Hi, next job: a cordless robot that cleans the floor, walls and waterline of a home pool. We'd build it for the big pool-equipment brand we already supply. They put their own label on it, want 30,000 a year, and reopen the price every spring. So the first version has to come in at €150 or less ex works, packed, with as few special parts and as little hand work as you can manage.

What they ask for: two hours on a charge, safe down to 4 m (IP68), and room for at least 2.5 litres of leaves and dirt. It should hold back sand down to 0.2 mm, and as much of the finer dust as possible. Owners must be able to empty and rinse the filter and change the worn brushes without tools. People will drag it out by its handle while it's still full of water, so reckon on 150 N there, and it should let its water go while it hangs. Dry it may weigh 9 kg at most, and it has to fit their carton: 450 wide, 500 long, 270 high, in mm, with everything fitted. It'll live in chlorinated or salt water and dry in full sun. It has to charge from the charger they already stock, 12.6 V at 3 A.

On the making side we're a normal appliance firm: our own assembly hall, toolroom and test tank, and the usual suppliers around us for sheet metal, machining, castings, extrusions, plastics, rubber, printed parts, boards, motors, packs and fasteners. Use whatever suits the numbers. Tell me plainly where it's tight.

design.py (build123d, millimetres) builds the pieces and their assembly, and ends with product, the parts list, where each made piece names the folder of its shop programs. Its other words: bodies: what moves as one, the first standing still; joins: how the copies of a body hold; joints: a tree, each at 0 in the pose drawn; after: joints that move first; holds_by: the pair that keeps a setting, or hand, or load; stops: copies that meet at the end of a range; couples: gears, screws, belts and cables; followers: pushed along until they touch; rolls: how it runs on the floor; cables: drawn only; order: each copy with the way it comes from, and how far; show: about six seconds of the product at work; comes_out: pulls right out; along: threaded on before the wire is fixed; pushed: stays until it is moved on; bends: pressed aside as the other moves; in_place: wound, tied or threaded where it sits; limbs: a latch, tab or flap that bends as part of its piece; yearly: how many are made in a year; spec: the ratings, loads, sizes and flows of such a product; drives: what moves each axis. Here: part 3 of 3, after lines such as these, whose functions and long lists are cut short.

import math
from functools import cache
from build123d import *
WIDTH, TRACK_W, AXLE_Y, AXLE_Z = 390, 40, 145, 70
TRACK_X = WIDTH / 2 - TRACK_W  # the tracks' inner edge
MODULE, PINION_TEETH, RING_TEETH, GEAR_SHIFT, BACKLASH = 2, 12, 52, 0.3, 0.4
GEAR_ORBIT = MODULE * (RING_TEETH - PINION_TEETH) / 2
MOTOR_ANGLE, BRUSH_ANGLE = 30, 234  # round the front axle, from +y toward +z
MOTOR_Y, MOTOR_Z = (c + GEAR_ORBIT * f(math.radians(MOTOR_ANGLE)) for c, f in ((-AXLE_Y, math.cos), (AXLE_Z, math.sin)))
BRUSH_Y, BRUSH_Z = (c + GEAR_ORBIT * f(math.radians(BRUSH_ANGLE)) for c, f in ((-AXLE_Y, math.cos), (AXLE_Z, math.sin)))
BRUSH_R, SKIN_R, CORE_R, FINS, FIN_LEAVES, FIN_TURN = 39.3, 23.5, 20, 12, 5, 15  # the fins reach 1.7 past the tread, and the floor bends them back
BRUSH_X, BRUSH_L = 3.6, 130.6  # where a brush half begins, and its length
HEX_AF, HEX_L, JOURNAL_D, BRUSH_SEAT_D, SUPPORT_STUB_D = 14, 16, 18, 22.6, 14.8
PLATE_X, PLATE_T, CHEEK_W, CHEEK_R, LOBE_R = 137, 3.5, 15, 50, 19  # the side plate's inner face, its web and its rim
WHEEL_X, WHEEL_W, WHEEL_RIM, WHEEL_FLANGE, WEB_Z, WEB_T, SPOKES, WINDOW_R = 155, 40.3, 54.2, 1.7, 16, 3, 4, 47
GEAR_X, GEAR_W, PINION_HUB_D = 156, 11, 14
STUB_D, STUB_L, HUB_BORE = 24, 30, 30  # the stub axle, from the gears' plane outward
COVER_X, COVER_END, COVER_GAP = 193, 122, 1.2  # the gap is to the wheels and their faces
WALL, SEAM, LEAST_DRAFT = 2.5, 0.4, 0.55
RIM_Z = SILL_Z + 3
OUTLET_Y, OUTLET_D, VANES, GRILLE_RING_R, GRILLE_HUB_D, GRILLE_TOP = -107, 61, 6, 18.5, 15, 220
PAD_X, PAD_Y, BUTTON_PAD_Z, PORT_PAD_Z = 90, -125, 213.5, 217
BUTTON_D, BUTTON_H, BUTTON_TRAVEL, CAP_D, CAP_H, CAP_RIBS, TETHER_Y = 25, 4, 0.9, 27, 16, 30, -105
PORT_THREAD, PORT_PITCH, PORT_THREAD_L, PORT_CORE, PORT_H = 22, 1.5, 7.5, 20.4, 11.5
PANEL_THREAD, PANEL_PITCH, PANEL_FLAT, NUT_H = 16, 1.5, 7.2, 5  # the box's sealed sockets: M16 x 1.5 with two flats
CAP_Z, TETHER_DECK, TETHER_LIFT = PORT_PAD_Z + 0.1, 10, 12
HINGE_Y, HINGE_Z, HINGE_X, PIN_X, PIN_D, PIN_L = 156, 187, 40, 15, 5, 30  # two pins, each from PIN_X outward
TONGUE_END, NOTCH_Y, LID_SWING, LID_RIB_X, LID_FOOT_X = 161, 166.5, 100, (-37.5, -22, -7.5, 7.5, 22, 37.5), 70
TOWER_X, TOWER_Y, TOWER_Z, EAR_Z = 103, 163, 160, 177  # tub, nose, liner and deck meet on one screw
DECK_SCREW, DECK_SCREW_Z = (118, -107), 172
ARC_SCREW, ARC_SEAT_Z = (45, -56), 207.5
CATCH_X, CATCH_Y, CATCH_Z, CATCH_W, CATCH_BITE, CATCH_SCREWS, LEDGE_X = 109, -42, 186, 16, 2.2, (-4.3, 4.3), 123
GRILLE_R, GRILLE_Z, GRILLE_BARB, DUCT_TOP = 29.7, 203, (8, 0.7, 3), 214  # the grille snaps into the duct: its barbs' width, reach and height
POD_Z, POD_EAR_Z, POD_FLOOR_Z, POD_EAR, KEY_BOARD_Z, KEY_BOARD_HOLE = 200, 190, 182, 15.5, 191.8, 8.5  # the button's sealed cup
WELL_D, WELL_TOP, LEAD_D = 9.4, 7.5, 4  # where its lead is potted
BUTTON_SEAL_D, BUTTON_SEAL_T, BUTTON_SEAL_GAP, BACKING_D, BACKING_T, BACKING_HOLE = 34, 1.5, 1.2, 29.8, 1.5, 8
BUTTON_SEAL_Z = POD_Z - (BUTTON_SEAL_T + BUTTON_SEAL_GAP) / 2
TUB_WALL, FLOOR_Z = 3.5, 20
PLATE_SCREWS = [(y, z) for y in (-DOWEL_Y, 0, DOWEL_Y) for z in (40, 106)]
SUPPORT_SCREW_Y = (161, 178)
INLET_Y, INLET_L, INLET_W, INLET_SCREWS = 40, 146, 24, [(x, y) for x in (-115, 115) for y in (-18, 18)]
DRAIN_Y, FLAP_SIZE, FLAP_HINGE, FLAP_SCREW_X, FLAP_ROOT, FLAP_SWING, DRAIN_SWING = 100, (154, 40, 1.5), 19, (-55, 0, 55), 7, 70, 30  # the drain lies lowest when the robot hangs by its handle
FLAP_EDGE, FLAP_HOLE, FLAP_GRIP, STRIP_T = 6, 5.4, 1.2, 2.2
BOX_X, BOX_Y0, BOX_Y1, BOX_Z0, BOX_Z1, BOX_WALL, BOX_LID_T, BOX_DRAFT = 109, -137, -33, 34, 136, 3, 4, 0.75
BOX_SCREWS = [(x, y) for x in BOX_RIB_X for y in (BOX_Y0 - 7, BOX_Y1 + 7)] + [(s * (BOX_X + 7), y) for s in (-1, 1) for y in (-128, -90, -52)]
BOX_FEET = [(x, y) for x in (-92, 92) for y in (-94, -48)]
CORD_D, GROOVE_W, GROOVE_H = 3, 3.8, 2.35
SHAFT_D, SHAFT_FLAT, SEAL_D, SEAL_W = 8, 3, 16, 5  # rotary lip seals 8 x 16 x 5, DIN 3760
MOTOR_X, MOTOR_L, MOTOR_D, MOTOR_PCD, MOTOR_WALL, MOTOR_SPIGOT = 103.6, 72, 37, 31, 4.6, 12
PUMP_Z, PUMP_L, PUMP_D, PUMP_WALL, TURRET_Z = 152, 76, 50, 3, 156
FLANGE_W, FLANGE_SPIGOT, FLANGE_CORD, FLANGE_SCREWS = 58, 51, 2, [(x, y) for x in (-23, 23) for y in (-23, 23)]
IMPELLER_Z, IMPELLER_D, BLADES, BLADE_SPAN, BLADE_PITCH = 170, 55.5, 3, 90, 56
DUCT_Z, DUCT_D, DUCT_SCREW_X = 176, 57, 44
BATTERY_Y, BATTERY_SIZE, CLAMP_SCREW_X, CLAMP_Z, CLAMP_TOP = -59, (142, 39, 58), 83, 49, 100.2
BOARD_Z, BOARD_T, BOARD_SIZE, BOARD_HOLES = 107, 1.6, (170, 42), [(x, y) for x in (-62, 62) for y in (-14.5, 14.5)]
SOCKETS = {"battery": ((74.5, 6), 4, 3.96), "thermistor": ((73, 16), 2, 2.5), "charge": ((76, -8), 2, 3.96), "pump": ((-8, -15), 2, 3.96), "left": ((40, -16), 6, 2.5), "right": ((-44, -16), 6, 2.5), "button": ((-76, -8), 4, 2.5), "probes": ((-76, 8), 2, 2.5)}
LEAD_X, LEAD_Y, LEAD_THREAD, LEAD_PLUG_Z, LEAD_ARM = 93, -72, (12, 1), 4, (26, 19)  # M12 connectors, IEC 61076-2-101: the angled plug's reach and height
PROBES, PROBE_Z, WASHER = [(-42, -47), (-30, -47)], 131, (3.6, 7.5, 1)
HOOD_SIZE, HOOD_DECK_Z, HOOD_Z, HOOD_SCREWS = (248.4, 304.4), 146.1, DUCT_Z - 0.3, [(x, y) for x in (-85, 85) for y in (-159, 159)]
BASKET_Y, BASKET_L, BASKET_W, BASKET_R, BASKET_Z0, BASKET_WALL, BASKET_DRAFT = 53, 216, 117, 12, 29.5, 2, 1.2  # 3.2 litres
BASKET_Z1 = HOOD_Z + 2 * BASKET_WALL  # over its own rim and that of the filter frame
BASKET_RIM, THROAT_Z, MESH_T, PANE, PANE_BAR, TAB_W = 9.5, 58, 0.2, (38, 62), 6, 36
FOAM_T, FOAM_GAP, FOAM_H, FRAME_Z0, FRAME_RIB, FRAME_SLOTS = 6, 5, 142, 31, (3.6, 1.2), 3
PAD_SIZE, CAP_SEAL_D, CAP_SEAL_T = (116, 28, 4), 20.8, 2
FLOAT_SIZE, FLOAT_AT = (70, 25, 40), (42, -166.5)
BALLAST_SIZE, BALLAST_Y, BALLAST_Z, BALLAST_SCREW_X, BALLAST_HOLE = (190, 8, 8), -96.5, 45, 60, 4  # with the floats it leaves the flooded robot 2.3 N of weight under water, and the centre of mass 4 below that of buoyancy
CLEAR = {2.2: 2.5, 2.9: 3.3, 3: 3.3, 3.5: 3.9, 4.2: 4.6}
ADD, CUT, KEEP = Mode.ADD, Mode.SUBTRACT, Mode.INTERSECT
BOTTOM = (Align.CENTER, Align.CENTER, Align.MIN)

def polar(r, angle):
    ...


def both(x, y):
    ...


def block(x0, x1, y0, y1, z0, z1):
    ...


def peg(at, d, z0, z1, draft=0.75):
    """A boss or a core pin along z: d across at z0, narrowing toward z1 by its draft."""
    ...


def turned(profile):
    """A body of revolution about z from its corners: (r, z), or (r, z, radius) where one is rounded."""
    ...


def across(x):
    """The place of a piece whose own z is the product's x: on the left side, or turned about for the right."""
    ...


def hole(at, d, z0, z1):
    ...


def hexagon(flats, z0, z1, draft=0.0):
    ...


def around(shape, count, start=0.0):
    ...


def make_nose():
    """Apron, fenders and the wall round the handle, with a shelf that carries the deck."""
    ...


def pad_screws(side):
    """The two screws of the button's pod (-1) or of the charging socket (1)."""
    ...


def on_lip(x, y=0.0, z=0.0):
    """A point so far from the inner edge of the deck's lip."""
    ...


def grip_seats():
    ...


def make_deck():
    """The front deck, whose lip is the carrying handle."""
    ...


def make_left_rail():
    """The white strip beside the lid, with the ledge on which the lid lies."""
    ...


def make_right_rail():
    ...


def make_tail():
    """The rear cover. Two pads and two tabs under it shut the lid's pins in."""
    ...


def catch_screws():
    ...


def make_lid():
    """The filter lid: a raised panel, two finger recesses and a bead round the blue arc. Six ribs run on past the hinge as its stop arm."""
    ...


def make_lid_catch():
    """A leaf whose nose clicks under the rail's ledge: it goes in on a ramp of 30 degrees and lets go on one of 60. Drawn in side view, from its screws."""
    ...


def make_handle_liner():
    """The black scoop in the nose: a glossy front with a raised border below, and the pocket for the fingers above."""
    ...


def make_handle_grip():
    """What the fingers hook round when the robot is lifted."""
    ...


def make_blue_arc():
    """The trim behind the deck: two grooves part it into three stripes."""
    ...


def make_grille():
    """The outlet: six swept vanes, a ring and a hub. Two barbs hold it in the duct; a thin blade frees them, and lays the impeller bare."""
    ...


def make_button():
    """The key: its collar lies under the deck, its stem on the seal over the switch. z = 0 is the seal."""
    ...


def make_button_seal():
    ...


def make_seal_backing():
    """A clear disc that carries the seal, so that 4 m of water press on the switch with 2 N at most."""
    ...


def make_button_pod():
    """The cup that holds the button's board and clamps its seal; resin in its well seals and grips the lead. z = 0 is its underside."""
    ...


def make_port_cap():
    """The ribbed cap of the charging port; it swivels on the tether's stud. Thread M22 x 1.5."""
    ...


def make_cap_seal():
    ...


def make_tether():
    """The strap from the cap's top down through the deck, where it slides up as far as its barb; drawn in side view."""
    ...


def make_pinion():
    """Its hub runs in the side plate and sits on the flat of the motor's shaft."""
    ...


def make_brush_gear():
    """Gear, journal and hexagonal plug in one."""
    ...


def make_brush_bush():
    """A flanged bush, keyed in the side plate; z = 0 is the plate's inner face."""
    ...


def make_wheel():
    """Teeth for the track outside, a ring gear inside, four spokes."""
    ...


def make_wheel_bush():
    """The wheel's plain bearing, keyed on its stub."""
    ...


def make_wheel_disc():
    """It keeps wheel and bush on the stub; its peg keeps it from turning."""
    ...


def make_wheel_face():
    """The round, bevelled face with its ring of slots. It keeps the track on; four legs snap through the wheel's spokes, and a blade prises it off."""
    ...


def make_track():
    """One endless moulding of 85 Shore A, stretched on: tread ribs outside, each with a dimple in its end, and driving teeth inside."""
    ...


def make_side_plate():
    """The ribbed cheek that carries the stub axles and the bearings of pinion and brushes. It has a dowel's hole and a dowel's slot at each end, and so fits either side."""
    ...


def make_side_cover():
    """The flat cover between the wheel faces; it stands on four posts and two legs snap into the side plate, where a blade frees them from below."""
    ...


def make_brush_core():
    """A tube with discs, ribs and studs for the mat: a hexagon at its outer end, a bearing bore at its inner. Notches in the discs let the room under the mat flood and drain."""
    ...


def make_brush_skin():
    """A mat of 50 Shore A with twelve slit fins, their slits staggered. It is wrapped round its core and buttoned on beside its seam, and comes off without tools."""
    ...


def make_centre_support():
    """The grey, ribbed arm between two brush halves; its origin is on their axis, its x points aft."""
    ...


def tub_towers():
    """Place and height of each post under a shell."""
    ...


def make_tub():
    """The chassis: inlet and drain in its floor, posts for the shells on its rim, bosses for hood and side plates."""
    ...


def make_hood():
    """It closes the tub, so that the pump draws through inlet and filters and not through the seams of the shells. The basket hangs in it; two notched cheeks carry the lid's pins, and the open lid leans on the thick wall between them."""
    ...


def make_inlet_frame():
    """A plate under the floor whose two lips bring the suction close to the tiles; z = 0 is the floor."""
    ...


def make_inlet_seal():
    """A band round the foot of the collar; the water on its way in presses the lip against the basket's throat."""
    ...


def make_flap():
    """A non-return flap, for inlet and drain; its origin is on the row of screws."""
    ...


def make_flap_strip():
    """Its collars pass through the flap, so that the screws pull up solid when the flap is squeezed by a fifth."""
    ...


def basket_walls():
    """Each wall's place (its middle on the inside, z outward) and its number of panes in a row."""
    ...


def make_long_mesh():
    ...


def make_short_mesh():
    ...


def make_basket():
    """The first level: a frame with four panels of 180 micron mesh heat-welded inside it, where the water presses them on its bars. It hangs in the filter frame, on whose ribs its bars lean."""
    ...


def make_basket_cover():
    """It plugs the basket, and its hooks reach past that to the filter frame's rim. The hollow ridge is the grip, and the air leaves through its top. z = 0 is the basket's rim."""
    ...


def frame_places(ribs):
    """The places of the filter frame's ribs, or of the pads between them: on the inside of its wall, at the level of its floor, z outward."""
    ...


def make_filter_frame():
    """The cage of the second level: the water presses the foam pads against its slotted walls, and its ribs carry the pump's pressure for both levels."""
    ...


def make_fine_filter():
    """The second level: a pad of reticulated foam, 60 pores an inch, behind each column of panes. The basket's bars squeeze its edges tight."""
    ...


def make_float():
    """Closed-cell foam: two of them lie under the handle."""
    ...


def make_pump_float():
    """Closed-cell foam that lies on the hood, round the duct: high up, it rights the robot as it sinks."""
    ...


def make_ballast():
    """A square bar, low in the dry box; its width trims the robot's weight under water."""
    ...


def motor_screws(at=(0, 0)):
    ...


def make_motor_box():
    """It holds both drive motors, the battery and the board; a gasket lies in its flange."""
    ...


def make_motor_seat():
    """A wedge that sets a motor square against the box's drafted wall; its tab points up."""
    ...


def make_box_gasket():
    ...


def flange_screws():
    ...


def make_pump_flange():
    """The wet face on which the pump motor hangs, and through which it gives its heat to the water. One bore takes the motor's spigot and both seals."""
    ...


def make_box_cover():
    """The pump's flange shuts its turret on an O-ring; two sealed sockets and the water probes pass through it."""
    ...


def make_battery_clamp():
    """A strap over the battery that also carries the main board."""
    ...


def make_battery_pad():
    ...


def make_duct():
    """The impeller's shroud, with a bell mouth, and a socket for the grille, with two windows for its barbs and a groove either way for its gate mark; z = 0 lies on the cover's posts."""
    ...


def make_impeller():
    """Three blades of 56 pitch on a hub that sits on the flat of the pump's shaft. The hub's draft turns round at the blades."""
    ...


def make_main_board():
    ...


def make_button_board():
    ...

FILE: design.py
# ---- Bought parts
def tapping_screw(d, length):
    head, high = 0.945 * d, 0.83 * d
    with BuildPart() as p:
        add(turned([(0, -length), (0.1 * d, -length), (d / 2, 0.8 * d - length), (d / 2, 0), (head, 0), (head, 0.58 * high), (0.66 * head, high), (0, high)]))
        with BuildSketch(Plane.XY.offset(high)):
            for angle in (0, 90):
                Rectangle(0.9 * d, 0.22 * d, rotation=angle)
        extrude(amount=-0.5 * high, mode=CUT)
    return p.part


def pan_screw(length):
    """M3, ISO 7045."""
    with BuildPart() as p:
        add(turned([(0, -length), (1.15, -length), (1.5, 0.36 - length), (1.5, 0), (2.8, 0), (2.8, 1.1), (1.6, 2.4), (0, 2.4)]))
        with BuildSketch(Plane.XY.offset(2.4)):
            for angle in (0, 90):
                Rectangle(2.8, 0.7, rotation=angle)
        extrude(amount=-1.3, mode=CUT)
    return p.part


def dowel(d, length):
    with BuildPart() as p:
        Cylinder(d / 2, length, align=BOTTOM)
        chamfer(p.edges().filter_by(GeomType.CIRCLE), 0.4)
    return p.part


def motor_case(spigot, high, profile):
    """A motor whose face is z = 0, with its spigot, four tapped holes and the bore of its shaft."""
    bore, r = SHAFT_D / 2 + 0.03, spigot / 2 - 0.01
    with BuildPart() as p:
        add(turned([(0, -12), (bore, -12), (bore, high), (r - 0.5, high), (r, high - 0.5), (r, 0), *profile, (0, profile[-1][1])]))
        add([hole(at, 3, 0, -7) for at in motor_screws()], mode=CUT)
    return p.part


def motor_shaft(length, flat):
    """A ground output shaft with a tapped end, and a flat that runs out on a ramp. The seals go on over a fitting sleeve."""
    with BuildPart() as p:
        add(hole((0, 0), SHAFT_D, -12, length))
        chamfer(p.edges().group_by(Axis.Z)[-1], 0.4)
        with BuildSketch(Plane.XZ):
            Polygon((SHAFT_FLAT, length), (SHAFT_FLAT, length - flat), (SHAFT_FLAT + 2, length - flat - 3.5), (SHAFT_FLAT + 2, length), align=None)
        extrude(amount=SHAFT_D, both=True, mode=CUT)
        add(hole((0, 0), 3, length - 9, length), mode=CUT)
    return p.part


def make_drive_motor():
    r = MOTOR_D / 2
    return motor_case(MOTOR_SPIGOT, MOTOR_WALL - 0.2, [(r, 0), (r, -26), (r - 0.8, -26), (r - 0.8, 9 - MOTOR_L), (r - 1.8, 9 - MOTOR_L), (r - 1.8, 1 - MOTOR_L), (r - 2.8, -MOTOR_L)])


def make_pump_motor():
    r = PUMP_D / 2
    return motor_case(SEAL_D, PUMP_WALL, [(r - 1, 0), (r, -1), (r, 6 - PUMP_L), (r - 1, 6 - PUMP_L), (r - 1, 1 - PUMP_L), (r - 2, -PUMP_L)])


def make_shaft_seal():
    r, lip = SEAL_D / 2 + 0.1, SHAFT_D / 2 - 0.15
    with BuildPart() as p:
        add(turned([(lip + 0.6, 0), (r - 0.4, 0), (r, 0.6), (r, SEAL_W), (r - 1.3, SEAL_W), (r - 1.3, 1.3), (lip + 1.5, 1.3), (lip + 1.3, SEAL_W - 0.5), (lip + 0.4, SEAL_W - 0.5), (lip, SEAL_W - 1.5)]))
    return p.part


def battery_plates():
    """The x of the pack's three holder plates; beyond the last lies its protection board."""
    first = 2 - BATTERY_SIZE[0] / 2
    return [first, first + 65, first + 130]


def make_battery():
    """Twelve 18650 cells between three holder plates, and the protection board in a cap on one end."""
    (length, width, height), (first, middle, last) = BATTERY_SIZE, battery_plates()
    with BuildPart() as p:
        with BuildSketch(Plane.YZ.offset(first)):
            with Locations((0, height / 2)), GridLocations(19, 19, 2, 3):
                Circle(9.3)
        extrude(amount=last - first)
        with Locations([(x, 0) for x in (first, middle, last)]):
            Box(4, width, height, align=BOTTOM)
        add(block(last, length / 2, 1 - width / 2, width / 2 - 1, 0, height))
        with Locations((0, 0, height - 0.8)):
            Box(length, width - 2, 0.8, align=BOTTOM)  # insulating card under the wrap
    return p.part


def panel_flats(length):
    return around(block(PANEL_FLAT, 10, -10, 10, -length, 0), 2)


def make_box_socket():
    """z = 0 is the cover, on which its flange seals with an O-ring of its own."""
    r, barrel, top = PANEL_THREAD / 2, LEAD_THREAD[0] / 2, LEAD_PLUG_Z + 9
    with BuildPart() as p:
        add(turned([(0, -10.5), (r, -10.5), (r, 0), (10, 0), (10, 3), (barrel, 3), (barrel, top), (4.2, top), (4.2, LEAD_PLUG_Z), (0, LEAD_PLUG_Z)]))
        add(panel_flats(11), mode=CUT)
    return p.part


def make_lead_plug():
    """An angled plug, moulded on its lead; its ring nut is drawn in one with it."""
    bore, (reach, height) = LEAD_THREAD[0] / 2, LEAD_ARM
    with BuildPart() as p:
        add(turned([(bore, 0), (7.5, 0), (7.5, 12), (6, 12), (6, height + 5), (5, height + 6), (0, height + 6), (0, 0.5), (4, 0.5), (4, 9), (bore, 9)]))
        add(Pos(0, 0, height) * Rot(90, 0, 0) * peg((0, 0), 10.5, 0, reach, 3))
    return p.part


def make_potting():
    with BuildPart() as p:
        add(peg((0, 0), WELL_D, WELL_TOP, 2))
        Hole(LEAD_D / 2)
    return p.part


def make_charge_socket():
    """z = 0 is the pad, through which it passes from below; two pins and a key stand in its mouth, and its lead is moulded in."""
    r, ears = PORT_THREAD / 2, POD_EAR_Z - PORT_PAD_Z
    with BuildPart() as p:
        add(turned([(0, ears - 8), (4, ears - 8), (7, ears - WALL), (r, ears - WALL), (r, PORT_THREAD_L), (9.8, PORT_THREAD_L), (9.8, PORT_H), (7.5, PORT_H), (7.5, 1), (0, 1)]))
        add([hole(at, 2, 1, 7) for at in both(4, 0)] + [block(-1, 1, 6, 8, 1, PORT_H - 1)])
        with BuildSketch(Plane.XY.offset(ears)):
            SlotCenterToCenter(2 * math.sqrt(2) * POD_EAR, 8, rotation=-45)
            with Locations((POD_EAR, -POD_EAR), (-POD_EAR, POD_EAR)):
                Circle(CLEAR[2.9] / 2, mode=CUT)
        extrude(amount=-WALL)
    return p.part


def make_socket_nut():
    with BuildPart() as p:
        add(Rot(0, 0, 30) * hexagon(20, 0, NUT_H))
        Hole(PANEL_THREAD / 2)
    return p.part


def board_socket(pins, pitch):
    """A keyed socket with its plug in it, drawn as one piece."""
    wide, deep, high = (pins * pitch, 8.5, 13) if pitch > 3 else ((pins + 0.9) * pitch, 5.8, 9.5)
    with BuildPart() as p:
        Box(wide, deep, high - 2.5, align=BOTTOM)
        Box(wide - 0.6, deep - 1.5, high, align=BOTTOM)
    return p.part


def make_probe_nut():
    """M3, ISO 4032."""
    with BuildPart() as p:
        add(hexagon(5.5, 0, 2.4))
        Hole(1.5)
    return p.part


def make_switch():
    """Its plunger, which goes in by 0.25, is drawn in one with it."""
    with BuildPart() as p:
        Box(6, 6, 3.5, align=BOTTOM)
        Cylinder(1.75, 5, align=BOTTOM)
    return p.part


def make_desiccant():
    with BuildPart() as p:
        Box(40, 16, 8, align=BOTTOM)
        fillet(p.edges().group_by(Axis.Z)[-1], 3)
    return p.part


# ---- Places
SIDES, UP, DOWN = (1, -1), (0, 0, 1), (0, 0, -1)
CORNERS = {"left front": (1, -1), "left rear": (1, 1), "right front": (-1, -1), "right rear": (-1, 1)}
BOX_FLOOR, COVER_TOP, BOARD_TOP = BOX_Z0 + BOX_WALL, BOX_Z1 + BOX_LID_T, BOARD_Z + BOARD_T
TOWER_HEAD, PAD_Z = 1.4 * 2.2, (BOX_FLOOR + BATTERY_SIZE[2] + CLAMP_TOP - WALL - PAD_SIZE[2]) / 2


def on_axle(s, y, z, x):
    return across(s) * Pos(s * y, z, x)


def meshed(s, end, angle, x):
    """The place of a small gear in the ring of the wheel at that corner, turned so that their teeth mesh."""
    local = angle if s * end < 0 else 180 - angle
    turn = local * (PINION_TEETH - RING_TEETH) % 360 / PINION_TEETH + (120 if s * end < 0 else 30)
    return on_axle(s, end * AXLE_Y, AXLE_Z, x) * Pos(*polar(GEAR_ORBIT, local)) * Rot(0, 0, turn)


def brush(s, end, x):
    return meshed(s, end, BRUSH_ANGLE, x)


def roller(s, end):
    return brush(s, end, BRUSH_X) * Rot(0, 0, FIN_TURN)


def pinion(s, x):
    return meshed(s, -1, MOTOR_ANGLE, x)


def wheel(s, end, x):
    return on_axle(s, end * AXLE_Y, AXLE_Z, x)


def from_below(at, z):
    return Pos(*at, z) * Rot(180, 0, 0)


def on_board(name):
    (x, y), pins, pitch = SOCKETS[name]
    return Pos(x, BATTERY_Y + y, BOARD_TOP) * board_socket(pins, pitch)


def plug(name, pin=None):
    """The top of a plug on the main board: its middle, or one pin."""
    (x, y), pins, pitch = SOCKETS[name]
    return [x + (0 if pin is None else pitch * (pin - (pins - 1) / 2)), BATTERY_Y + y, BOARD_TOP + (13 if pitch > 3 else 9.5)]


if __name__ == "__main__":
    wide, long = tapping_screw(3.5, 13), tapping_screw(3.5, 16)
    small, tiny, m3, m3_long = tapping_screw(2.9, 9.5), tapping_screw(2.2, 6.5), pan_screw(8), pan_screw(10)
    tower_screw, wheel_screw = tapping_screw(3.5, 32), tapping_screw(4.2, 16)
    washer = turned([(WASHER[0] / 2, 0), (WASHER[1] / 2, 0), (WASHER[1] / 2, WASHER[2]), (WASHER[0] / 2, WASHER[2])])
    plate, cover, track, road_wheel, face = make_side_plate(), make_side_cover(), make_track(), make_wheel(), make_wheel_face()

    wheel_bush, disc, drive_pinion, gear, bush = make_wheel_bush(), make_wheel_disc(), make_pinion(), make_brush_gear(), make_brush_bush()
    core, skin, support, flap, strip = make_brush_core(), make_brush_skin(), make_centre_support(), make_flap(), make_flap_strip()
    seat, motor, shaft, seal = make_motor_seat(), make_drive_motor(), motor_shaft(GEAR_X - MOTOR_X, 18), make_shaft_seal()
    pin, box_socket, lead_plug, nut = dowel(PIN_D, PIN_L), make_box_socket(), make_lead_plug(), make_socket_nut()
    catch, buoy, probe_nut, pad, meshes = make_lid_catch(), make_float(), make_probe_nut(), make_fine_filter(), {4: make_long_mesh(), 2: make_short_mesh()}
    corners, pump, button, port = list(CORNERS.values()), (0, OUTLET_Y), (-PAD_X, PAD_Y), (PAD_X, PAD_Y)
    faces = [on_axle(s, MOTOR_Y, MOTOR_Z, MOTOR_X + MOTOR_WALL) for s in SIDES] + [Pos(*pump, PUMP_Z + PUMP_WALL)]
    inlet_flap, drain_flap = Pos(0, INLET_Y + FLAP_HINGE, THROAT_Z), Pos(0, DRAIN_Y - FLAP_HINGE, FLOOR_Z) * Rot(180, 0, 0)
    catches = [Pos(s * CATCH_X, CATCH_Y, CATCH_Z) * Rot(0, 0, 90 - 90 * s) * Rot(90, 0, 0) for s in SIDES]
    towers, leads = tub_towers(), both(LEAD_X, LEAD_Y)
    assembly = Compound(children=[
        Pos() * make_tub(),  # Tub-1
        Pos() * make_hood(),  # Hood-1
        Pos() * make_nose(),  # Nose-1
        Pos() * make_deck(),  # Deck-1
        Pos() * make_left_rail(),  # Left rail-1
        Pos() * make_right_rail(),  # Right rail-1
        Pos() * make_tail(),  # Tail-1
        Pos() * make_lid(),  # Lid-1
        Pos() * make_handle_liner(),  # Handle liner-1
        Pos() * make_handle_grip(),  # Handle grip-1
        Pos() * make_blue_arc(),  # Blue arc-1
        Pos(*pump, GRILLE_Z) * make_grille(),  # Grille-1
        *[on_axle(s, HINGE_Y, HINGE_Z, PIN_X) * pin for s in SIDES],  # Hinge pin
        *[place * catch for place in catches],  # Lid catch
        Pos(*button, POD_Z) * make_button(),  # Button-1
        Pos(*button, BUTTON_SEAL_Z) * make_button_seal(),  # Button seal-1
        Pos(*button, BUTTON_SEAL_Z - BACKING_T) * make_seal_backing(),  # Seal backing-1
        Pos(*button, POD_FLOOR_Z) * make_button_pod(),  # Button pod-1
        Pos(*button, POD_FLOOR_Z) * make_potting(),  # Potting-1
        Pos(*button, KEY_BOARD_Z) * make_button_board(),  # Button board-1
        Pos(*button, KEY_BOARD_Z + BOARD_T) * make_switch(),  # Switch-1
        Pos(*port, PORT_PAD_Z) * make_charge_socket(),  # Charge socket-1
        *[Pos(*at, BOX_Z1 - NUT_H) * nut for at in leads],  # Socket nut
        Pos(*port, CAP_Z) * make_port_cap(),  # Port cap-1
        Pos(*port, CAP_Z + CAP_H - 3 - CAP_SEAL_T) * make_cap_seal(),  # Cap seal-1
        on_axle(1, PAD_Y, CAP_Z + CAP_H, PAD_X) * make_tether(),  # Tether-1
        *[on_axle(s, 0, AXLE_Z, PLATE_X) * plate for s in SIDES],  # Side plate
        *[on_axle(s, 0, AXLE_Z, COVER_X) * cover for s in SIDES],  # Side cover
        *[on_axle(s, 0, AXLE_Z, TRACK_X) * track for s in SIDES],  # Track
        *[wheel(*c, WHEEL_X) * road_wheel for c in corners],  # Wheel
        *[wheel(*c, WHEEL_X + WHEEL_W) * face for c in corners],  # Wheel face
        *[wheel(*c, GEAR_X) * wheel_bush for c in corners],  # Wheel bush
        *[wheel(*c, GEAR_X + STUB_L) * disc for c in corners],  # Wheel disc
        *[pinion(s, GEAR_X) * drive_pinion for s in SIDES],  # Pinion
        *[brush(*c, GEAR_X) * gear for c in corners],  # Brush gear
        *[on_axle(s, -end * BRUSH_Y, BRUSH_Z, PLATE_X) * bush for s, end in corners],  # Brush bush
        *[roller(*c) * core for c in corners],  # Brush core
        *[roller(*c) * skin for c in corners],  # Brush skin
        *[on_axle(s, s * BRUSH_Y, BRUSH_Z, 0) * support for s in SIDES],  # Centre support
        Pos(0, INLET_Y, FLOOR_Z) * make_inlet_frame(),  # Inlet frame-1
        Pos() * make_inlet_seal(),  # Inlet seal-1
        *[place * flap for place in (inlet_flap, drain_flap)],  # Flap
        *[place * Pos(0, 0, FLAP_GRIP) * strip for place in (inlet_flap, drain_flap)],  # Flap strip
        Pos(0, BASKET_Y) * make_basket(),  # Basket-1
        *[Pos(0, BASKET_Y) * place * Pos(0, 0, -MESH_T) * meshes[n] for place, n in basket_walls() if n == 4],  # Long mesh
        *[Pos(0, BASKET_Y) * place * Pos(0, 0, -MESH_T) * meshes[n] for place, n in basket_walls() if n == 2],  # Short mesh
        Pos(0, BASKET_Y) * make_filter_frame(),  # Filter frame-1
        *[Pos(0, BASKET_Y) * place * Pos(0, 0, -FOAM_T) * pad for place in frame_places(0)],  # Fine filter
        Pos(0, BASKET_Y, BASKET_Z1) * make_basket_cover(),  # Basket cover-1
        *[Pos(*at, RIM_Z) * buoy for at in both(*FLOAT_AT)],  # Float
        Pos(0, 0, HOOD_Z) * make_pump_float(),  # Pump float-1
        Pos() * make_motor_box(),  # Motor box-1
        Pos(0, 0, BOX_Z1 - GROOVE_H / 2) * make_box_gasket(),  # Box gasket-1
        Pos() * make_box_cover(),  # Box cover-1
        *[on_axle(s, MOTOR_Y, MOTOR_Z, MOTOR_X) * seat for s in SIDES],  # Motor seat
        *[on_axle(s, MOTOR_Y, MOTOR_Z, MOTOR_X) * motor for s in SIDES],  # Drive motor
        *[pinion(s, MOTOR_X) * shaft for s in SIDES],  # Drive shaft
        Pos(*pump, PUMP_Z) * make_pump_flange(),  # Pump flange-1
        Pos(*pump, TURRET_Z - 1.35) * Solid.make_torus((FLANGE_SPIGOT + FLANGE_CORD) / 2, FLANGE_CORD / 2),  # Flange ring-1
        Pos(*pump, PUMP_Z) * make_pump_motor(),  # Pump motor-1
        Pos(*pump, PUMP_Z) * motor_shaft(IMPELLER_Z + 18 - PUMP_Z, 18.5),  # Pump shaft-1
        *[place * Pos(0, 0, k * SEAL_W) * seal for place in faces for k in (0, 1)],  # Shaft seal
        Pos(*pump, IMPELLER_Z) * make_impeller(),  # Impeller-1
        Pos(*pump, DUCT_Z) * make_duct(),  # Duct-1
        Pos(0, BATTERY_Y, BOX_FLOOR) * make_battery(),  # Battery-1
        Pos(0, BATTERY_Y, PAD_Z) * make_battery_pad(),  # Battery pad-1
        Pos(0, BATTERY_Y) * make_battery_clamp(),  # Battery clamp-1
        Pos(0, BATTERY_Y, BOARD_Z) * make_main_board(),  # Main board-1
        on_board("battery"),  # Battery plug-1
        *[on_board(name) for name in ("charge", "pump")],  # Power plug
        *[on_board(name) for name in ("left", "right")],  # Motor plug
        on_board("button"),  # Button plug-1
        *[on_board(name) for name in ("probes", "thermistor")],  # Probe plug
        *[Pos(*at, COVER_TOP) * box_socket for at in leads],  # Box socket
        *[Pos(*at, COVER_TOP + LEAD_PLUG_Z) * lead_plug for at in leads],  # Lead plug
        *[Pos(*at, COVER_TOP + WASHER[2]) * m3_long for at in PROBES],  # Water probe
        *[from_below(at, BOX_Z1) * probe_nut for at in PROBES],  # Probe nut
        Pos(0, BALLAST_Y, BALLAST_Z) * make_ballast(),  # Ballast-1
        Pos(0, BALLAST_Y, BALLAST_Z + BALLAST_SIZE[2]) * make_desiccant(),  # Desiccant-1
        *[place * washer for place in (*(face * Pos(*at) for face in faces for at in motor_screws()), *(Pos(*at, COVER_TOP) for at in PROBES))],  # Sealing washer
        *[place * Pos(*at, WASHER[2]) * m3_long for place in faces for at in motor_screws()],  # Motor screw
        *[place * m3 for place in (*(pinion(s, GEAR_X + WALL) for s in SIDES), Pos(*pump, IMPELLER_Z + 20.5))],  # Shaft screw
        *[Pos(*at, COVER_TOP) * long for at in BOX_SCREWS],  # Box screw
        *[Pos(*at, TURRET_Z + WALL) * long for at in flange_screws()],  # Flange screw
        *[from_below(at, FLOOR_Z) * wide for at in BOX_FEET],  # Foot screw
        *[Pos(*at, CLAMP_Z + WALL) * wide for at in both(CLAMP_SCREW_X, BATTERY_Y)],  # Clamp screw
        *[Pos(*at, BALLAST_Z + BALLAST_SIZE[2]) * long for at in both(BALLAST_SCREW_X, BALLAST_Y)],  # Ballast screw
        *[Pos(x, BATTERY_Y + y, BOARD_TOP) * small for x, y in BOARD_HOLES],  # Board screw
        *[Pos(*at, RIM_Z + WALL) * wide for at in HOOD_SCREWS],  # Hood screw
        *[Pos(*at, DUCT_Z + WALL) * wide for at in both(DUCT_SCREW_X, OUTLET_Y)],  # Duct screw
        *[from_below(at, z - TOWER_HEAD) * wide for at, z in towers if at[1] != -TOWER_Y],  # Shell screw
        *[from_below(at, z - TOWER_HEAD) * tower_screw for at, z in towers if at[1] == -TOWER_Y],  # Handle screw
        *[from_below(at, DECK_SCREW_Z - TOWER_HEAD) * wide for at in both(*DECK_SCREW)],  # Deck screw
        *[on_axle(s, y, z, PLATE_X + PLATE_T) * wide for s in SIDES for y, z in PLATE_SCREWS],  # Plate screw
        *[wheel(*c, GEAR_X + STUB_L + 3) * wheel_screw for c in corners],  # Wheel screw
        *[brush(*c, BRUSH_X + BRUSH_L - HEX_L + WALL) * wide for c in corners],  # Brush screw
        *[Pos(0, end * y, RIM_Z) * wide for end in (-1, 1) for y in SUPPORT_SCREW_Y],  # Support screw
        *[from_below((x, INLET_Y + y), FLOOR_Z - WALL) * small for x, y in INLET_SCREWS],  # Inlet screw
        *[place * Pos(x, 0, FLAP_GRIP + STRIP_T) * small for place in (inlet_flap, drain_flap) for x in FLAP_SCREW_X],  # Flap screw
        *[from_below(at, CATCH_Z - 2) * small for at in catch_screws()],  # Catch screw
        *[from_below(at, ARC_SEAT_Z - 2) * small for at in both(*ARC_SCREW)],  # Arc screw
        *[from_below(at, z - 2) * small for at, z in grip_seats()],  # Grip screw
        *[from_below(at, POD_EAR_Z - WALL) * small for at in pad_screws(-1)],  # Pod screw
        *[from_below(at, POD_EAR_Z - WALL) * small for at in pad_screws(1)],  # Socket screw
        *[Pos(*button) * Pos(*at, KEY_BOARD_Z + BOARD_T) * tiny for at in both(KEY_BOARD_HOLE, 0)],  # Key board screw
    ])


def made(name, material, finish, **more):
    return {name: {"folder": name.lower().replace(" ", "_"), "material": material, "finish": finish, **more}}


def screws(size, *names):
    return {f"{name} screw": {"bought": size, "finish": "stainless steel"} for name in names}


def copies(name, *numbers):
    return [f"{name}-{k}" for k in numbers]


def put(names, way, travel):
    return {"put": names if isinstance(names, list) else [names], "from": list(way), "travel": travel}


def tapped(at, z0, z1, d=3, pitch=0.5, male=False):
    return {"male": male, "d": d, "pitch": pitch, "from": [*at, z0], "to": [*at, z1]}


def axle(name, y, z, s):
    return {"name": name, "type": "hinge", "on": "frame", "moves": name, "at": [s * GEAR_X, y, z], "axis": [1, 0, 0]}


def lead(d, finish, *points):
    """A cable on the frame: points, or (point, direction)."""
    return {"d": d, "finish": finish, "through": [["frame", *(map(list, q) if len(q) == 2 else [list(q)])] for q in points]}


def wires(d, offsets, *points):
    """Single wires side by side, each with its colour and its offset from the points; their ends lie in a row along x."""
    return [lead(d, f"{colour} plastic", *(((x + dx, y + dy * (0 < k < len(points) - 1), z), way) for k, ((x, y, z), way) in enumerate(points))) for colour, (dx, dy) in offsets.items()]


def battery_wire(d, colour, z, side, shift, end):
    """From the front of the pack's end cap round the clamp, up past the edge of the board, and down into its plug."""
    x, front, y = battery_plates()[-1] + 6, BATTERY_Y - BATTERY_SIZE[1] / 2 + 1, end[1] + shift
    return lead(d, f"{colour} plastic", ((x, front, z), (0, -1, 0)), ((x + 12, front - 11, z), (1, 0, 0)), ((side, front + 6 + shift, 74), (0, 0.8, 1)), ((side, y, 108), UP), ((side, y, end[2]), UP),
                (((side + end[0]) / 2, (y + end[1]) / 2, end[2] + 10), (-1, 0, 0)), (end, DOWN))


def deck_lead(s, end_z):
    """From a plug on the box to the underside of the deck."""
    y, z, bend = LEAD_Y - LEAD_ARM[0], COVER_TOP + LEAD_PLUG_Z + LEAD_ARM[1], 14
    return lead(LEAD_D, "black rubber", ((s * LEAD_X, y, z), (0, -1, 0)), ((s * (PAD_X + 1), PAD_Y + bend, z), (-s * 0.15, -1, 0)), ((s * PAD_X, PAD_Y, z + bend), UP), ((s * PAD_X, PAD_Y, end_z), UP))


def socket_lead(s, socket):
    """From a socket in the box's cover to the board, with a loop that lets the cover be lifted."""
    end, x = plug(socket), s * LEAD_X
    return lead(2.6, "grey plastic", ((x, LEAD_Y, COVER_TOP - 10.5), DOWN), ((x, LEAD_Y - 12, 117), (0, -1, 0)), ((s * 78, -116, 120), (-s, -0.3, 0)), ((s * 54, -100, 126), (0, 1, 0.15)),
                ((s * 56, -80, 130), (s * 0.4, 1, 0)), ((end[0] - s * 9.5, end[1], 131), (s, 0, 0)), (end, DOWN))


def motor_lead(s, socket):
    end, x = plug(socket), s * (MOTOR_X - MOTOR_L + 7)
    return lead(3.2, "grey plastic", ((x, MOTOR_Y, MOTOR_Z + MOTOR_D / 2 - 1.8), UP), ((x, MOTOR_Y, end[2]), UP), (((x + end[0]) / 2, (MOTOR_Y + end[1]) / 2, 132), (0, 1, 0)), (end, DOWN))


def side_steps(s, k):
    """One side, from the brushes outward; k counts its copies."""
    out, pair = (s, 0, 0), (2 * k - 1, 2 * k)
    steps = []
    for n in pair:
        steps += [{"group": f"brush {n}", "steps": [{"put": copies("Brush core", n)}, {"put": copies("Brush skin", n), "in_place": "wound"}]}, put(f"@brush {n}", out, 160)]
    return steps + [
        {"group": f"plate {k}", "steps": [{"put": copies("Side plate", k)}, put(copies("Brush bush", *pair), (-s, 0, 0), 25)]},
        put(f"@plate {k}", out, 40), put(copies("Plate screw", *range(6 * k - 5, 6 * k + 1)), out, 30),
        put(f"Pinion-{k}", out, 25), put(f"Shaft screw-{k}", out, 25), put(copies("Brush gear", *pair), out, 45), put(copies("Brush screw", *pair), out, 65),
        put(copies("Wheel bush", *pair), out, 35), put(copies("Wheel", *pair), out, 40), put(copies("Wheel disc", *pair), out, 15), put(copies("Wheel screw", *pair), out, 25),
        put(f"Track-{k}", out, 45), put(f"Side cover-{k}", out, 65), put(copies("Wheel face", *pair), out, 30)]


def sealed_screw(screw, washer, out):
    """A screw goes in with its sealing washer, which clings to its thread."""
    return [{"group": f"sealed {screw}", "steps": [{"put": [screw]}, put(f"Sealing washer-{washer}", [-v for v in out], 12)]}, put(f"@sealed {screw}", out, 25)]


def motor_steps(k, out):
    screwed = [step for n in range(4 * k - 3, 4 * k + 1) for step in sealed_screw(f"Motor screw-{n}", n, out)]
    return [*screwed, put(f"Shaft seal-{2 * k - 1}", out, 50), put(f"Shaft seal-{2 * k}", out, 45)]


WHITE, DARK, BLACK, GREY, NATURAL = "#f4f4f4 plastic", "#303032 plastic", "#151516 plastic", "#6c6c6e plastic", "#ebe8dd plastic"
# Both motors are ordered with a spigot and a long shaft in the middle of the face, ground to Ra 0.4, flatted and tapped; their figures hold at 12 V.
# The pump motor is screwed to its flange with thermal paste, and each pair of seals is packed with grease.
DRIVE_MOTOR = "DC gear motor 37 mm, 12 V 10 W, 50:1, 120 rpm, 0.6 N m, with Hall encoder and 8 mm stainless shaft"
PUMP_MOTOR = "DC motor 50 mm, 12 V 45 W, 2800 rpm, 0.12 N m, two ball bearings, 8 mm stainless shaft"
FACE_THREADS = [tapped(at, 0, -7) for at in motor_screws()]
FLAP_LEAF = [[-FLAP_SIZE[0], -FLAP_SIZE[1], -1], [FLAP_SIZE[0], -FLAP_ROOT, 3]]
RATIO, FRONT = RING_TEETH / PINION_TEETH, {"left": (1, 1), "right": (-1, 2)}
PADS, BOARD_PLUGS = copies("Fine filter", *range(1, 13)), ["Battery plug-1", "Button plug-1", *copies("Probe plug", 1, 2), *copies("Power plug", 1, 2), *copies("Motor plug", 1, 2)]
BASKET_COPIES = ["Basket-1", "Basket cover-1", "Filter frame-1", *PADS, "Flap-1", "Flap strip-1", *copies("Flap screw", 1, 2, 3), *copies("Long mesh", 1, 2), *copies("Short mesh", 1, 2)]

product = {
    "name": "Cordless robotic pool cleaner",
    "yearly": 30000,
    "pieces": {
        **made("Tub", "ABS", BLACK), **made("Hood", "ABS", BLACK), **made("Nose", "ASA", WHITE), **made("Deck", "ASA", WHITE), **made("Left rail", "ASA", WHITE), **made("Right rail", "ASA", WHITE),
        **made("Tail", "ASA", DARK), **made("Lid", "ASA", DARK), **made("Handle liner", "ASA", "#0c0c0d plastic"), **made("Blue arc", "PC", "#0f94e6 plastic"), **made("Grille", "ASA", "#242425 plastic"),
        **made("Lid catch", "acetal (POM)", BLACK, flexible=True), **made("Handle grip", "ASA", BLACK),
        **made("Button", "PC", "opal white plastic"), **made("Button seal", "silicone", "clear"), **made("Seal backing", "PC", "clear"), **made("Button pod", "ABS", BLACK), **made("Button board", "FR4", "green"),
        **made("Port cap", "PP", "#4c4c4e plastic", threads=[tapped((0, 0), 0, PORT_THREAD_L, PORT_THREAD, PORT_PITCH)]), **made("Cap seal", "silicone", "white rubber"), **made("Tether", "TPE", "#4c4c4e plastic"),
        **made("Side plate", "ABS", "#222223 plastic"), **made("Side cover", "ASA", DARK), **made("Track", "rubber EPDM", "#222223 rubber"),
        **made("Wheel", "PP-GF30", "#29292a plastic"), **made("Wheel face", "ASA", DARK), **made("Wheel bush", "acetal (POM)", NATURAL), **made("Wheel disc", "acetal (POM)", GREY),
        **made("Pinion", "acetal (POM)", NATURAL), **made("Brush gear", "acetal (POM)", NATURAL), **made("Brush bush", "HDPE", GREY),
        **made("Brush core", "PP", BLACK), **made("Brush skin", "rubber EPDM", "#1e1e1f rubber"), **made("Centre support", "acetal (POM)", GREY),
        **made("Inlet frame", "ABS", BLACK), **made("Inlet seal", "rubber EPDM", "black rubber"), **made("Flap", "silicone", "grey rubber"), **made("Flap strip", "PP", GREY),
        **made("Basket", "PP", "#dfe3e8 plastic"), **made("Long mesh", "fabric", "white"), **made("Short mesh", "fabric", "white"),
        **made("Filter frame", "ABS", GREY), **made("Fine filter", "foam", "#3a3d42 foam"), **made("Basket cover", "PP", "#dfe3e8 plastic"), **made("Float", "foam", "white foam"), **made("Pump float", "foam", "white foam"),
        **made("Motor box", "PC-ABS", BLACK), **made("Motor seat", "PA6-GF30", BLACK), **made("Box gasket", "silicone", "#c8502a rubber"),
        **made("Box cover", "PC-ABS", BLACK), **made("Pump flange", "stainless steel 316", "stainless steel"), **made("Impeller", "PA6-GF30", BLACK), **made("Duct", "ABS", BLACK),
        **made("Battery clamp", "ABS V0", GREY), **made("Battery pad", "foam", "black foam"), **made("Main board", "FR4", "green"), **made("Ballast", "mild steel S235", "zinc steel"),
        "Drive motor": {"bought": DRIVE_MOTOR, "finish": "zinc steel", "material": "steel", "grams": 195, "threads": FACE_THREADS},
        "Drive shaft": {"bought": DRIVE_MOTOR, "finish": "stainless steel", "material": "stainless steel 316", "grams": 24, "threads": [tapped((0, 0), GEAR_X - MOTOR_X, GEAR_X - MOTOR_X - 9)]},
        "Pump motor": {"bought": PUMP_MOTOR, "finish": "zinc steel", "material": "steel", "grams": 600, "threads": FACE_THREADS},
        "Pump shaft": {"bought": PUMP_MOTOR, "finish": "stainless steel", "material": "stainless steel 316", "grams": 18, "threads": [tapped((0, 0), IMPELLER_Z + 18 - PUMP_Z, IMPELLER_Z + 9 - PUMP_Z)]},
        "Shaft seal": {"bought": "rotary pressure lip seal 8 x 16 x 5, FKM with stainless spring, DIN 3760 sizes, 2 bar at 3000 rpm", "finish": "black rubber", "material": "rubber FKM", "grams": 2},
        "Flange ring": {"bought": f"ORING {FLANGE_SPIGOT}x{FLANGE_CORD}", "finish": "black rubber", "material": "rubber FKM"},
        "Battery": {"bought": "Li-ion battery pack 3S4P of 18650 cells, 10.8 V 14 Ah, with protection board (15 A, charging from 0 to 45 C), 20 A fuse and thermistor", "finish": "#2f6fb5 plastic", "material": "plastic", "grams": 650},
        "Battery plug": {"bought": "JST VH 4-pin socket with plug, two pins a pole, 16 A", "finish": NATURAL, "material": "PA6", "grams": 4},
        "Power plug": {"bought": "JST VH 2-pin socket with plug, 10 A", "finish": NATURAL, "material": "PA6", "grams": 2},
        "Motor plug": {"bought": "JST XH 6-pin socket with plug, 3 A", "finish": NATURAL, "material": "PA6", "grams": 2},
        "Button plug": {"bought": "JST XH 4-pin socket with plug, 3 A", "finish": NATURAL, "material": "PA6", "grams": 1},
        "Probe plug": {"bought": "JST XH 2-pin socket with plug, 3 A", "finish": NATURAL, "material": "PA6", "grams": 1},
        "Switch": {"bought": "tactile switch 6 x 6 x 5, 5 N, 12 V 50 mA", "finish": BLACK, "material": "PA6", "grams": 0.3},
        "Charge socket": {"bought": "keyed 2-pin charging socket, IP68, 12.6 V 3 A, two-hole flange, moulded-on lead", "finish": BLACK, "material": "PA6", "grams": 22,
                          "threads": [tapped((0, 0), PORT_THREAD_L, 0, PORT_THREAD, PORT_PITCH, True)]},
        "Socket nut": {"bought": "nylon lock nut M16 x 1.5", "finish": BLACK, "material": "PA6", "grams": 1, "threads": [tapped((0, 0), 0, NUT_H, PANEL_THREAD, PANEL_PITCH)]},
        "Box socket": {"bought": "sealed M12 panel socket with O-ring, 4 pins, keyed, IP68, 4 A, M16 panel thread", "finish": BLACK, "material": "PA6", "grams": 8,
                       "threads": [tapped((0, 0), 0, -10.5, PANEL_THREAD, PANEL_PITCH, True), tapped((0, 0), LEAD_PLUG_Z + 9, 3, *LEAD_THREAD, True)]},
        "Lead plug": {"bought": "sealed M12 angled plug, 4 pins, keyed, IP68, 4 A", "finish": BLACK, "material": "PA6", "grams": 10, "threads": [tapped((0, 0), 0, 9, *LEAD_THREAD)]},
        "Potting": {"bought": "polyurethane potting resin", "finish": BLACK, "material": "plastic", "grams": 0.4},
        "Desiccant": {"bought": "silica gel sachet 5 g, self-adhesive", "finish": "#d8c49a plastic", "material": "card", "grams": 5},
        "Hinge pin": {"bought": f"ISO2338 {PIN_D}x{PIN_L}", "finish": "stainless steel"},
        "Water probe": {"bought": "ISO7045 M3x10", "finish": "stainless steel"}, "Probe nut": {"bought": "ISO4032 M3", "finish": "stainless steel"},
        "Sealing washer": {"bought": "self-centring bonded seal washer M3, 3.6 x 7.5 x 1, stainless with FKM lip", "finish": "stainless steel", "material": "stainless steel 316", "grams": 0.2},
        **screws("ISO7045 M3x10", "Motor"), **screws("ISO7045 M3x8", "Shaft"),  # each with a locking patch on its thread
        **screws("TAPPING 4.2x16", "Wheel"), **screws("TAPPING 3.5x32", "Handle"), **screws("TAPPING 3.5x16", "Box", "Flange", "Ballast"),
        **screws("TAPPING 3.5x13", "Foot", "Clamp", "Hood", "Duct", "Shell", "Deck", "Plate", "Brush", "Support"),
        **screws("TAPPING 2.9x9.5", "Board", "Inlet", "Flap", "Catch", "Arc", "Grip", "Pod", "Socket"), **screws("TAPPING 2.2x6.5", "Key board"),
    },
    "bodies": {
        "frame": ["Tub-1"],
        **{f"{name} wheel": [f"Wheel-{k}", f"Wheel face-{k}"] for k, name in enumerate(CORNERS, 1)},
        **{f"{name} brush": [f"Brush {part}-{k}" for part in ("gear", "core", "skin", "screw")] for k, name in enumerate(CORNERS, 1)},
        **{f"{name} pinion": [f"Drive shaft-{k}", f"Pinion-{k}", f"Shaft screw-{k}"] for name, (_, k) in FRONT.items()},
        "impeller": ["Pump shaft-1", "Impeller-1", "Shaft screw-3"],
        "lid": ["Lid-1", *copies("Hinge pin", 1, 2), *copies("Lid catch", 1, 2), *copies("Catch screw", 1, 2, 3, 4)],
        "basket": BASKET_COPIES,
        "button": ["Button-1"],
        "cap": ["Port cap-1", "Cap seal-1"],
        "tether": ["Tether-1"],
    },
    "joins": [
        ["Basket cover-1", "Filter frame-1", "snap"], ["Grille-1", "Duct-1", "snap"], ["Potting-1", "Button pod-1", "glue"], ["Inlet seal-1", "Tub-1", "glue"], ["Cap seal-1", "Port cap-1", "press"],
        ["Switch-1", "Button board-1", "solder"], ["Desiccant-1", "Ballast-1", "glue"], ["Battery pad-1", "Battery clamp-1", "glue"], ["Pump float-1", "Hood-1", "glue"],
        *([name, "Main board-1", "solder"] for name in BOARD_PLUGS),
        *([f"{kind} mesh-{k}", "Basket-1", "weld"] for kind in ("Long", "Short") for k in (1, 2)),
        *([f"Shaft seal-{k}", "Motor box-1" if k < 5 else "Pump flange-1", "press"] for k in range(1, 7)),
        *(join for k in (1, 2) for join in ([f"Float-{k}", "Tub-1", "glue"], [f"Side cover-{k}", f"Side plate-{k}", "snap"])),
        *([f"Wheel face-{k}", f"Wheel-{k}", "snap"] for k in range(1, 5)),
        *([pad, "Filter frame-1", "glue"] for pad in PADS), *([f"Brush skin-{k}", f"Brush core-{k}", "snap"] for k in range(1, 5)),
    ],
    "joints": [
        *(axle(f"{name} wheel", end * AXLE_Y, AXLE_Z, s) for name, (s, end) in CORNERS.items()),
        *(axle(f"{name} brush", -end * BRUSH_Y, BRUSH_Z, s) for name, (s, end) in CORNERS.items()),
        *(axle(f"{name} pinion", MOTOR_Y, MOTOR_Z, s) for name, (s, _) in FRONT.items()),
        {"name": "impeller", "type": "hinge", "on": "frame", "moves": "impeller", "at": [0, OUTLET_Y, IMPELLER_Z], "axis": [0, 0, 1]},
        {"name": "lid", "type": "hinge", "on": "frame", "moves": "lid", "at": [0, HINGE_Y, HINGE_Z], "axis": [-1, 0, 0], "range": [0, LID_SWING], "holds_by": ["Lid catch-1", "Left rail-1"]},
        {"name": "basket", "type": "slide", "on": "frame", "moves": "basket", "at": [0, BASKET_Y, BASKET_Z0], "axis": [0, 0, 1], "range": [0, 200], "after": {"lid": LID_SWING}, "comes_out": True, "holds_by": "hand"},  # it hangs by its rim, and the shut lid keeps it down
        {"name": "button", "type": "slide", "on": "frame", "moves": "button", "at": [-PAD_X, PAD_Y, BUTTON_PAD_Z], "axis": [0, 0, -1], "range": [0, BUTTON_TRAVEL], "holds_by": ["Button seal-1", "Button-1"]},
        {"name": "cap", "type": "screw", "on": "frame", "moves": "cap", "at": [PAD_X, PAD_Y, CAP_Z], "axis": [0, 0, 1], "pitch": PORT_PITCH, "range": [0, 360 * PORT_THREAD_L / PORT_PITCH], "comes_out": True},
        {"name": "tether", "type": "slide", "on": "frame", "moves": "tether", "at": [PAD_X, TETHER_Y, PORT_PAD_Z - TETHER_DECK], "axis": [0, 0, 1], "range": [0, TETHER_LIFT]},  # once the cap is off, the strap also bends aside with it
    ],
    "limbs": [
        {"name": "inlet flap", "of": "Flap-1", "box": FLAP_LEAF, "at": [0, INLET_Y + FLAP_HINGE - FLAP_ROOT, THROAT_Z], "axis": [-1, 0, 0], "range": [0, FLAP_SWING]},
        {"name": "drain flap", "of": "Flap-2", "box": FLAP_LEAF, "at": [0, DRAIN_Y - FLAP_HINGE + FLAP_ROOT, FLOOR_Z], "axis": [-1, 0, 0], "range": [0, DRAIN_SWING]},
    ],
    "stops": [
        {"joint": "lid", "at": 0, "between": ["Lid-1", "Left rail-1"]}, {"joint": "lid", "at": LID_SWING, "between": ["Lid-1", "Hood-1"]},
        {"joint": "basket", "at": 0, "between": ["Filter frame-1", "Hood-1"]}, {"joint": "cap", "at": 0, "between": ["Cap seal-1", "Charge socket-1"]},
        {"joint": "button", "at": 0, "between": ["Button-1", "Deck-1"]}, {"joint": "button", "at": BUTTON_TRAVEL, "between": ["Button-1", "Button seal-1"]},
    ],
    "bends": [["Lid catch-1", "Left rail-1"], ["Lid catch-2", "Right rail-1"], ["Button seal-1", "Button-1"], ["Inlet seal-1", "Basket-1"]],
    "followers": [{"joint": "tether", "between": ["Tether-1", "Port cap-1"], "pushed": True}],
    "couples": [
        *({"follows": f"{name} pinion", "drive": f"{name} front wheel", "ratio": RATIO, "between": [f"Pinion-{k}", f"Wheel-{2 * k - 1}"]} for name, (_, k) in FRONT.items()),
        *({"follows": f"{name} rear wheel", "drive": f"{name} front wheel", "ratio": 1, "between": [f"Wheel-{2 * k}", f"Wheel-{2 * k - 1}"], "belt": f"Track-{k}"} for name, (_, k) in FRONT.items()),
        *({"follows": f"{name} brush", "drive": f"{name} wheel", "ratio": RATIO, "between": [f"Brush gear-{k}", f"Wheel-{k}"]} for k, name in enumerate(CORNERS, 1)),
    ],
    "drives": [  # each gear motor turns its pinion; it is rated at the wheel, after 52:12 and a tenth lost in the mesh
        *({"joint": f"{name} front wheel", "by": [f"Drive motor-{k}", f"Drive shaft-{k}"], "rated": 2.3, "peak": 5.5, "speed": 165} for name, (_, k) in FRONT.items()),
        {"joint": "impeller", "by": ["Pump motor-1", "Pump shaft-1"], "rated": 0.12, "peak": 0.25, "speed": 16800},
    ],
    "rolls": {"along": [0, -1, 0], "wheels": [[f"{name} wheel", f"Wheel-{k}"] for k, name in enumerate(CORNERS, 1)]},

    # Rails. Battery: 10.8 V, 5 A on average, 6 A on a wall and 13 A with all three motors at their limits, through the pack's protection, two wires a pole and a 15 A fuse on the main board.
    # The pack's thermistor has a plug of its own. Logic: 3.3 V, 0.5 A, from a step-down converter that the button switches on and off; off, the pack gives 0.05 mA.
    # Motor rail: the battery behind a high-side switch, which is open until the controller closes it, and which the button opens at once.
    # Drive motors: 0.5 to 1 A each, limited to 2.4 A by their DRV8871 bridges; motor and Hall encoder share a 6-core lead. Pump: 4 A, limited to 8.3 A by a shunt and its amplifier, low-side MOSFET with a freewheel diode, two wires.
    # Charging: 12.6 V, 3 A from the socket, by the box's left plug, two pins a pole, through a switch that is closed only from 0 to 45 C. Button and lamp: four cores, by its right plug. Both unplug under the open lid.
    # The charging socket comes with its lead and plug. The button's lead is threaded through the open pod, potted, and soldered to its board before that is screwed in.
    # Water probes: one wire each, to a pulsed input that passes no direct current; its ring terminal under the nut isn't drawn
    "cables": [
        *(battery_wire(2.4, colour, 67 - 2.6 * k, 98, 2.6 * k - 6, plug("battery", k)) for k, colour in enumerate(("red", "red", "black", "black"))),
        *(battery_wire(1.2, "white", 56.5 - 1.4 * k, 101.5, 1.4 * k, plug("thermistor", k)) for k in (0, 1)),
        motor_lead(1, "left"), motor_lead(-1, "right"),
        *wires(2, {"red": (-2, 0), "black": (2, 0)}, ((-6, -100, PUMP_Z - PUMP_L), DOWN), ((-17, -93.5, 71), (-1, 0.6, 0)), ((-28, -87, PUMP_Z - PUMP_L), UP), ((-28, -87, plug("pump")[2]), UP), ((-18, -80.5, 132.5), (1, 0.65, 0)), (plug("pump"), DOWN)),
        socket_lead(1, "charge"), socket_lead(-1, "button"), deck_lead(1, POD_EAR_Z - 8), deck_lead(-1, KEY_BOARD_Z),
        *(lead(1.2, "yellow plastic", ((plug("probes")[0] + dx, *plug("probes")[1:]), UP), ((-66, y + dy, 126), (1, 0, 0)), ((x + 40, y + dy, 126), (1, 0, 0)), ((x + 48, y + dy / 2, 125), (0, 1, 0)),
               ((x + 40, y + dx, 123), (-1, 0, 0)), ((x + 8, y + dx, 123), (-1, 0, 0)), ((x, y, PROBE_Z), UP)) for (x, y), dx, dy in zip(PROBES, (1.25, -1.25), (-12, -15))),
    ],
    "order": [
        {"put": ["Tub-1"]},
        put("Inlet seal-1", UP, 110), put("Inlet frame-1", DOWN, 20), put(copies("Inlet screw", 1, 2, 3, 4), DOWN, 20),
        put("Flap-2", DOWN, 20), put("Flap strip-2", DOWN, 20), put(copies("Flap screw", 4, 5, 6), DOWN, 20),
        put(copies("Centre support", 1, 2), DOWN, 20), put(copies("Support screw", 1, 2, 3, 4), UP, 20), put(copies("Float", 1, 2), UP, 40),
        {"group": "sealed unit", "steps": [
            {"put": ["Motor box-1"]}, put("Ballast-1", UP, 100), put(copies("Ballast screw", 1, 2), UP, 105),
            *({"group": f"motor {k}", "steps": [{"put": [f"Drive motor-{k}", f"Drive shaft-{k}"]}, put(f"Motor seat-{k}", (s, 0, 0), 55)]} for s, k in FRONT.values()),
            *({"put": [f"@motor {k}"], "path": [[-53.5 * s, 0, 0], [0, 0, 70]]} for s, k in FRONT.values()),
            *motor_steps(1, (1, 0, 0)), *motor_steps(2, (-1, 0, 0)),
            put("Desiccant-1", UP, 105), put("Battery-1", UP, 105), {"group": "clamp", "steps": [{"put": ["Battery clamp-1"]}, put("Battery pad-1", DOWN, 50)]}, put("@clamp", UP, 95), put(copies("Clamp screw", 1, 2), UP, 105),
            {"group": "board", "steps": [{"put": ["Main board-1"]}, put(BOARD_PLUGS, UP, 15)]},
            put("@board", UP, 40), put(copies("Board screw", 1, 2, 3, 4), UP, 45), put("Box gasket-1", UP, 10),
            {"group": "pump", "steps": [
                {"put": ["Box cover-1"]},
                {"group": "pump motor", "steps": [{"put": ["Pump flange-1"]}, put("Flange ring-1", DOWN, 10), put(["Pump motor-1", "Pump shaft-1"], DOWN, 45), *motor_steps(3, UP)]},
                put("@pump motor", UP, 105), put(copies("Flange screw", 1, 2, 3, 4), UP, 40), put(copies("Box socket", 1, 2), UP, 15), put(copies("Socket nut", 1, 2), DOWN, 15),
                *sealed_screw("Water probe-1", 13, UP), *sealed_screw("Water probe-2", 14, UP), put(copies("Probe nut", 1, 2), DOWN, 15),
                put("Impeller-1", UP, 25), put("Shaft screw-3", UP, 25)]},
            put("@pump", UP, 60), put(copies("Box screw", *range(1, len(BOX_SCREWS) + 1)), UP, 25)]},
        put("@sealed unit", UP, 145), put(copies("Foot screw", 1, 2, 3, 4), DOWN, 20),
        put("Hood-1", UP, 110), put(copies("Hood screw", 1, 2, 3, 4), UP, 60), put("Duct-1", UP, 30), put(copies("Duct screw", 1, 2), UP, 45), put("Pump float-1", UP, 35),
        put(["Left rail-1", "Right rail-1"], UP, 45), put(copies("Shell screw", *range(3, 9)), DOWN, 135),
        {"group": "basket", "steps": [
            {"put": ["Basket-1"]}, put([*copies("Long mesh", 1, 2), *copies("Short mesh", 1, 2)], UP, 150),
            put("Flap-1", UP, 130), put("Flap strip-1", UP, 130), put(copies("Flap screw", 1, 2, 3), UP, 135),
            {"group": "fine filter", "steps": [{"put": ["Filter frame-1"]}, put(PADS, UP, 150)]}, put("@fine filter", DOWN, 155), put("Basket cover-1", UP, 15)]},
        put("@basket", UP, 185),
        {"group": "nose", "steps": [
            {"put": ["Deck-1"]}, put("Blue arc-1", UP, 15), put(copies("Arc screw", 1, 2), DOWN, 25), put("Handle grip-1", DOWN, 25), put(copies("Grip screw", 1, 2, 3, 4), DOWN, 25),
            put("Charge socket-1", DOWN, 45), put(copies("Socket screw", 1, 2), DOWN, 25), put("Button-1", DOWN, 25), put("Button seal-1", DOWN, 20),
            {"group": "pod", "steps": [
                {"put": ["Button pod-1"]}, {"put": ["Potting-1"], "in_place": "poured"},
                {"group": "key board", "steps": [{"put": ["Button board-1"]}, put("Switch-1", UP, 8)]},
                put("@key board", UP, 12), put(copies("Key board screw", 1, 2), UP, 15), put("Seal backing-1", UP, 8)]},
            put("@pod", DOWN, 25), put(copies("Pod screw", 1, 2), DOWN, 25),
            {"group": "cap", "steps": [{"put": ["Port cap-1"]}, put("Cap seal-1", DOWN, 18)]},
            put("@cap", UP, 16), put("Tether-1", UP, 48),
            put("Handle liner-1", DOWN, 60), put("Nose-1", DOWN, 60), put(copies("Deck screw", 1, 2), DOWN, 70)]},
        put("@nose", UP, 150), put(copies("Shell screw", 1, 2) + copies("Handle screw", 1, 2), DOWN, 175), put("Grille-1", UP, 25),
        *({"put": [f"Lead plug-{k}"], "path": [[0, 0, 12], [8 * s, 12, 0], [0, 0, 85]]} for s, k in FRONT.values()),
        {"group": "lid", "steps": [
            {"put": ["Lid-1"]}, *(put(f"Hinge pin-{k}", (s, 0, 0), 30) for s, k in FRONT.values()), put(copies("Lid catch", 1, 2), DOWN, 35), put(copies("Catch screw", 1, 2, 3, 4), DOWN, 45)]},
        put("@lid", UP, 80), put("Tail-1", UP, 150), put(copies("Shell screw", 9, 10, 11, 12), DOWN, 155),
        *side_steps(1, 1), *side_steps(-1, 2),
    ],
    "show": [
        {"move": {"button": BUTTON_TRAVEL}, "seconds": 0.2}, {"move": {"button": 0}, "seconds": 0.2},
        {"move": {"inlet flap": FLAP_SWING}, "seconds": 0.1}, {"move": {"roll": 400, "impeller": 2880}, "seconds": 2.5, "steady": True}, {"move": {"inlet flap": 0}, "seconds": 0.1},
        {"move": {"lid": LID_SWING}, "seconds": 0.9}, {"move": {"basket": 170}, "seconds": 0.8}, {"move": {"basket": 0}, "seconds": 0.7}, {"move": {"lid": 0}, "seconds": 0.8},
    ],
    "spec": {
        "size": [400, 430, 237],
        "grams": 8000,
        "volts": 10.8, "watts": 54, "ip": 68, "run_hours": 2,  # watts is the mean; on a wall it takes 65
        "flows": [{"of": "water", "bar": 0.05, "in": [0, INLET_Y, FLOOR_Z], "out": [0, OUTLET_Y - 12, GRILLE_Z], "open": {"inlet flap": FLAP_SWING}, "bore": 12}],
        "loads": [
            {"on": "Deck-1", "newtons": 150, "way": [0, 0, 1], "at": [0, -178, 206]},  # lifted by its handle, still full of water
            {"on": "Handle grip-1", "newtons": 150, "way": [0, -0.8, 0.6], "at": list(on_lip(0, 10, 0))},  # and hanging from it
            {"in": "Motor box-1", "bar": 0.5},  # the leak test; in use 4 m of water press from outside
        ],
    },
}
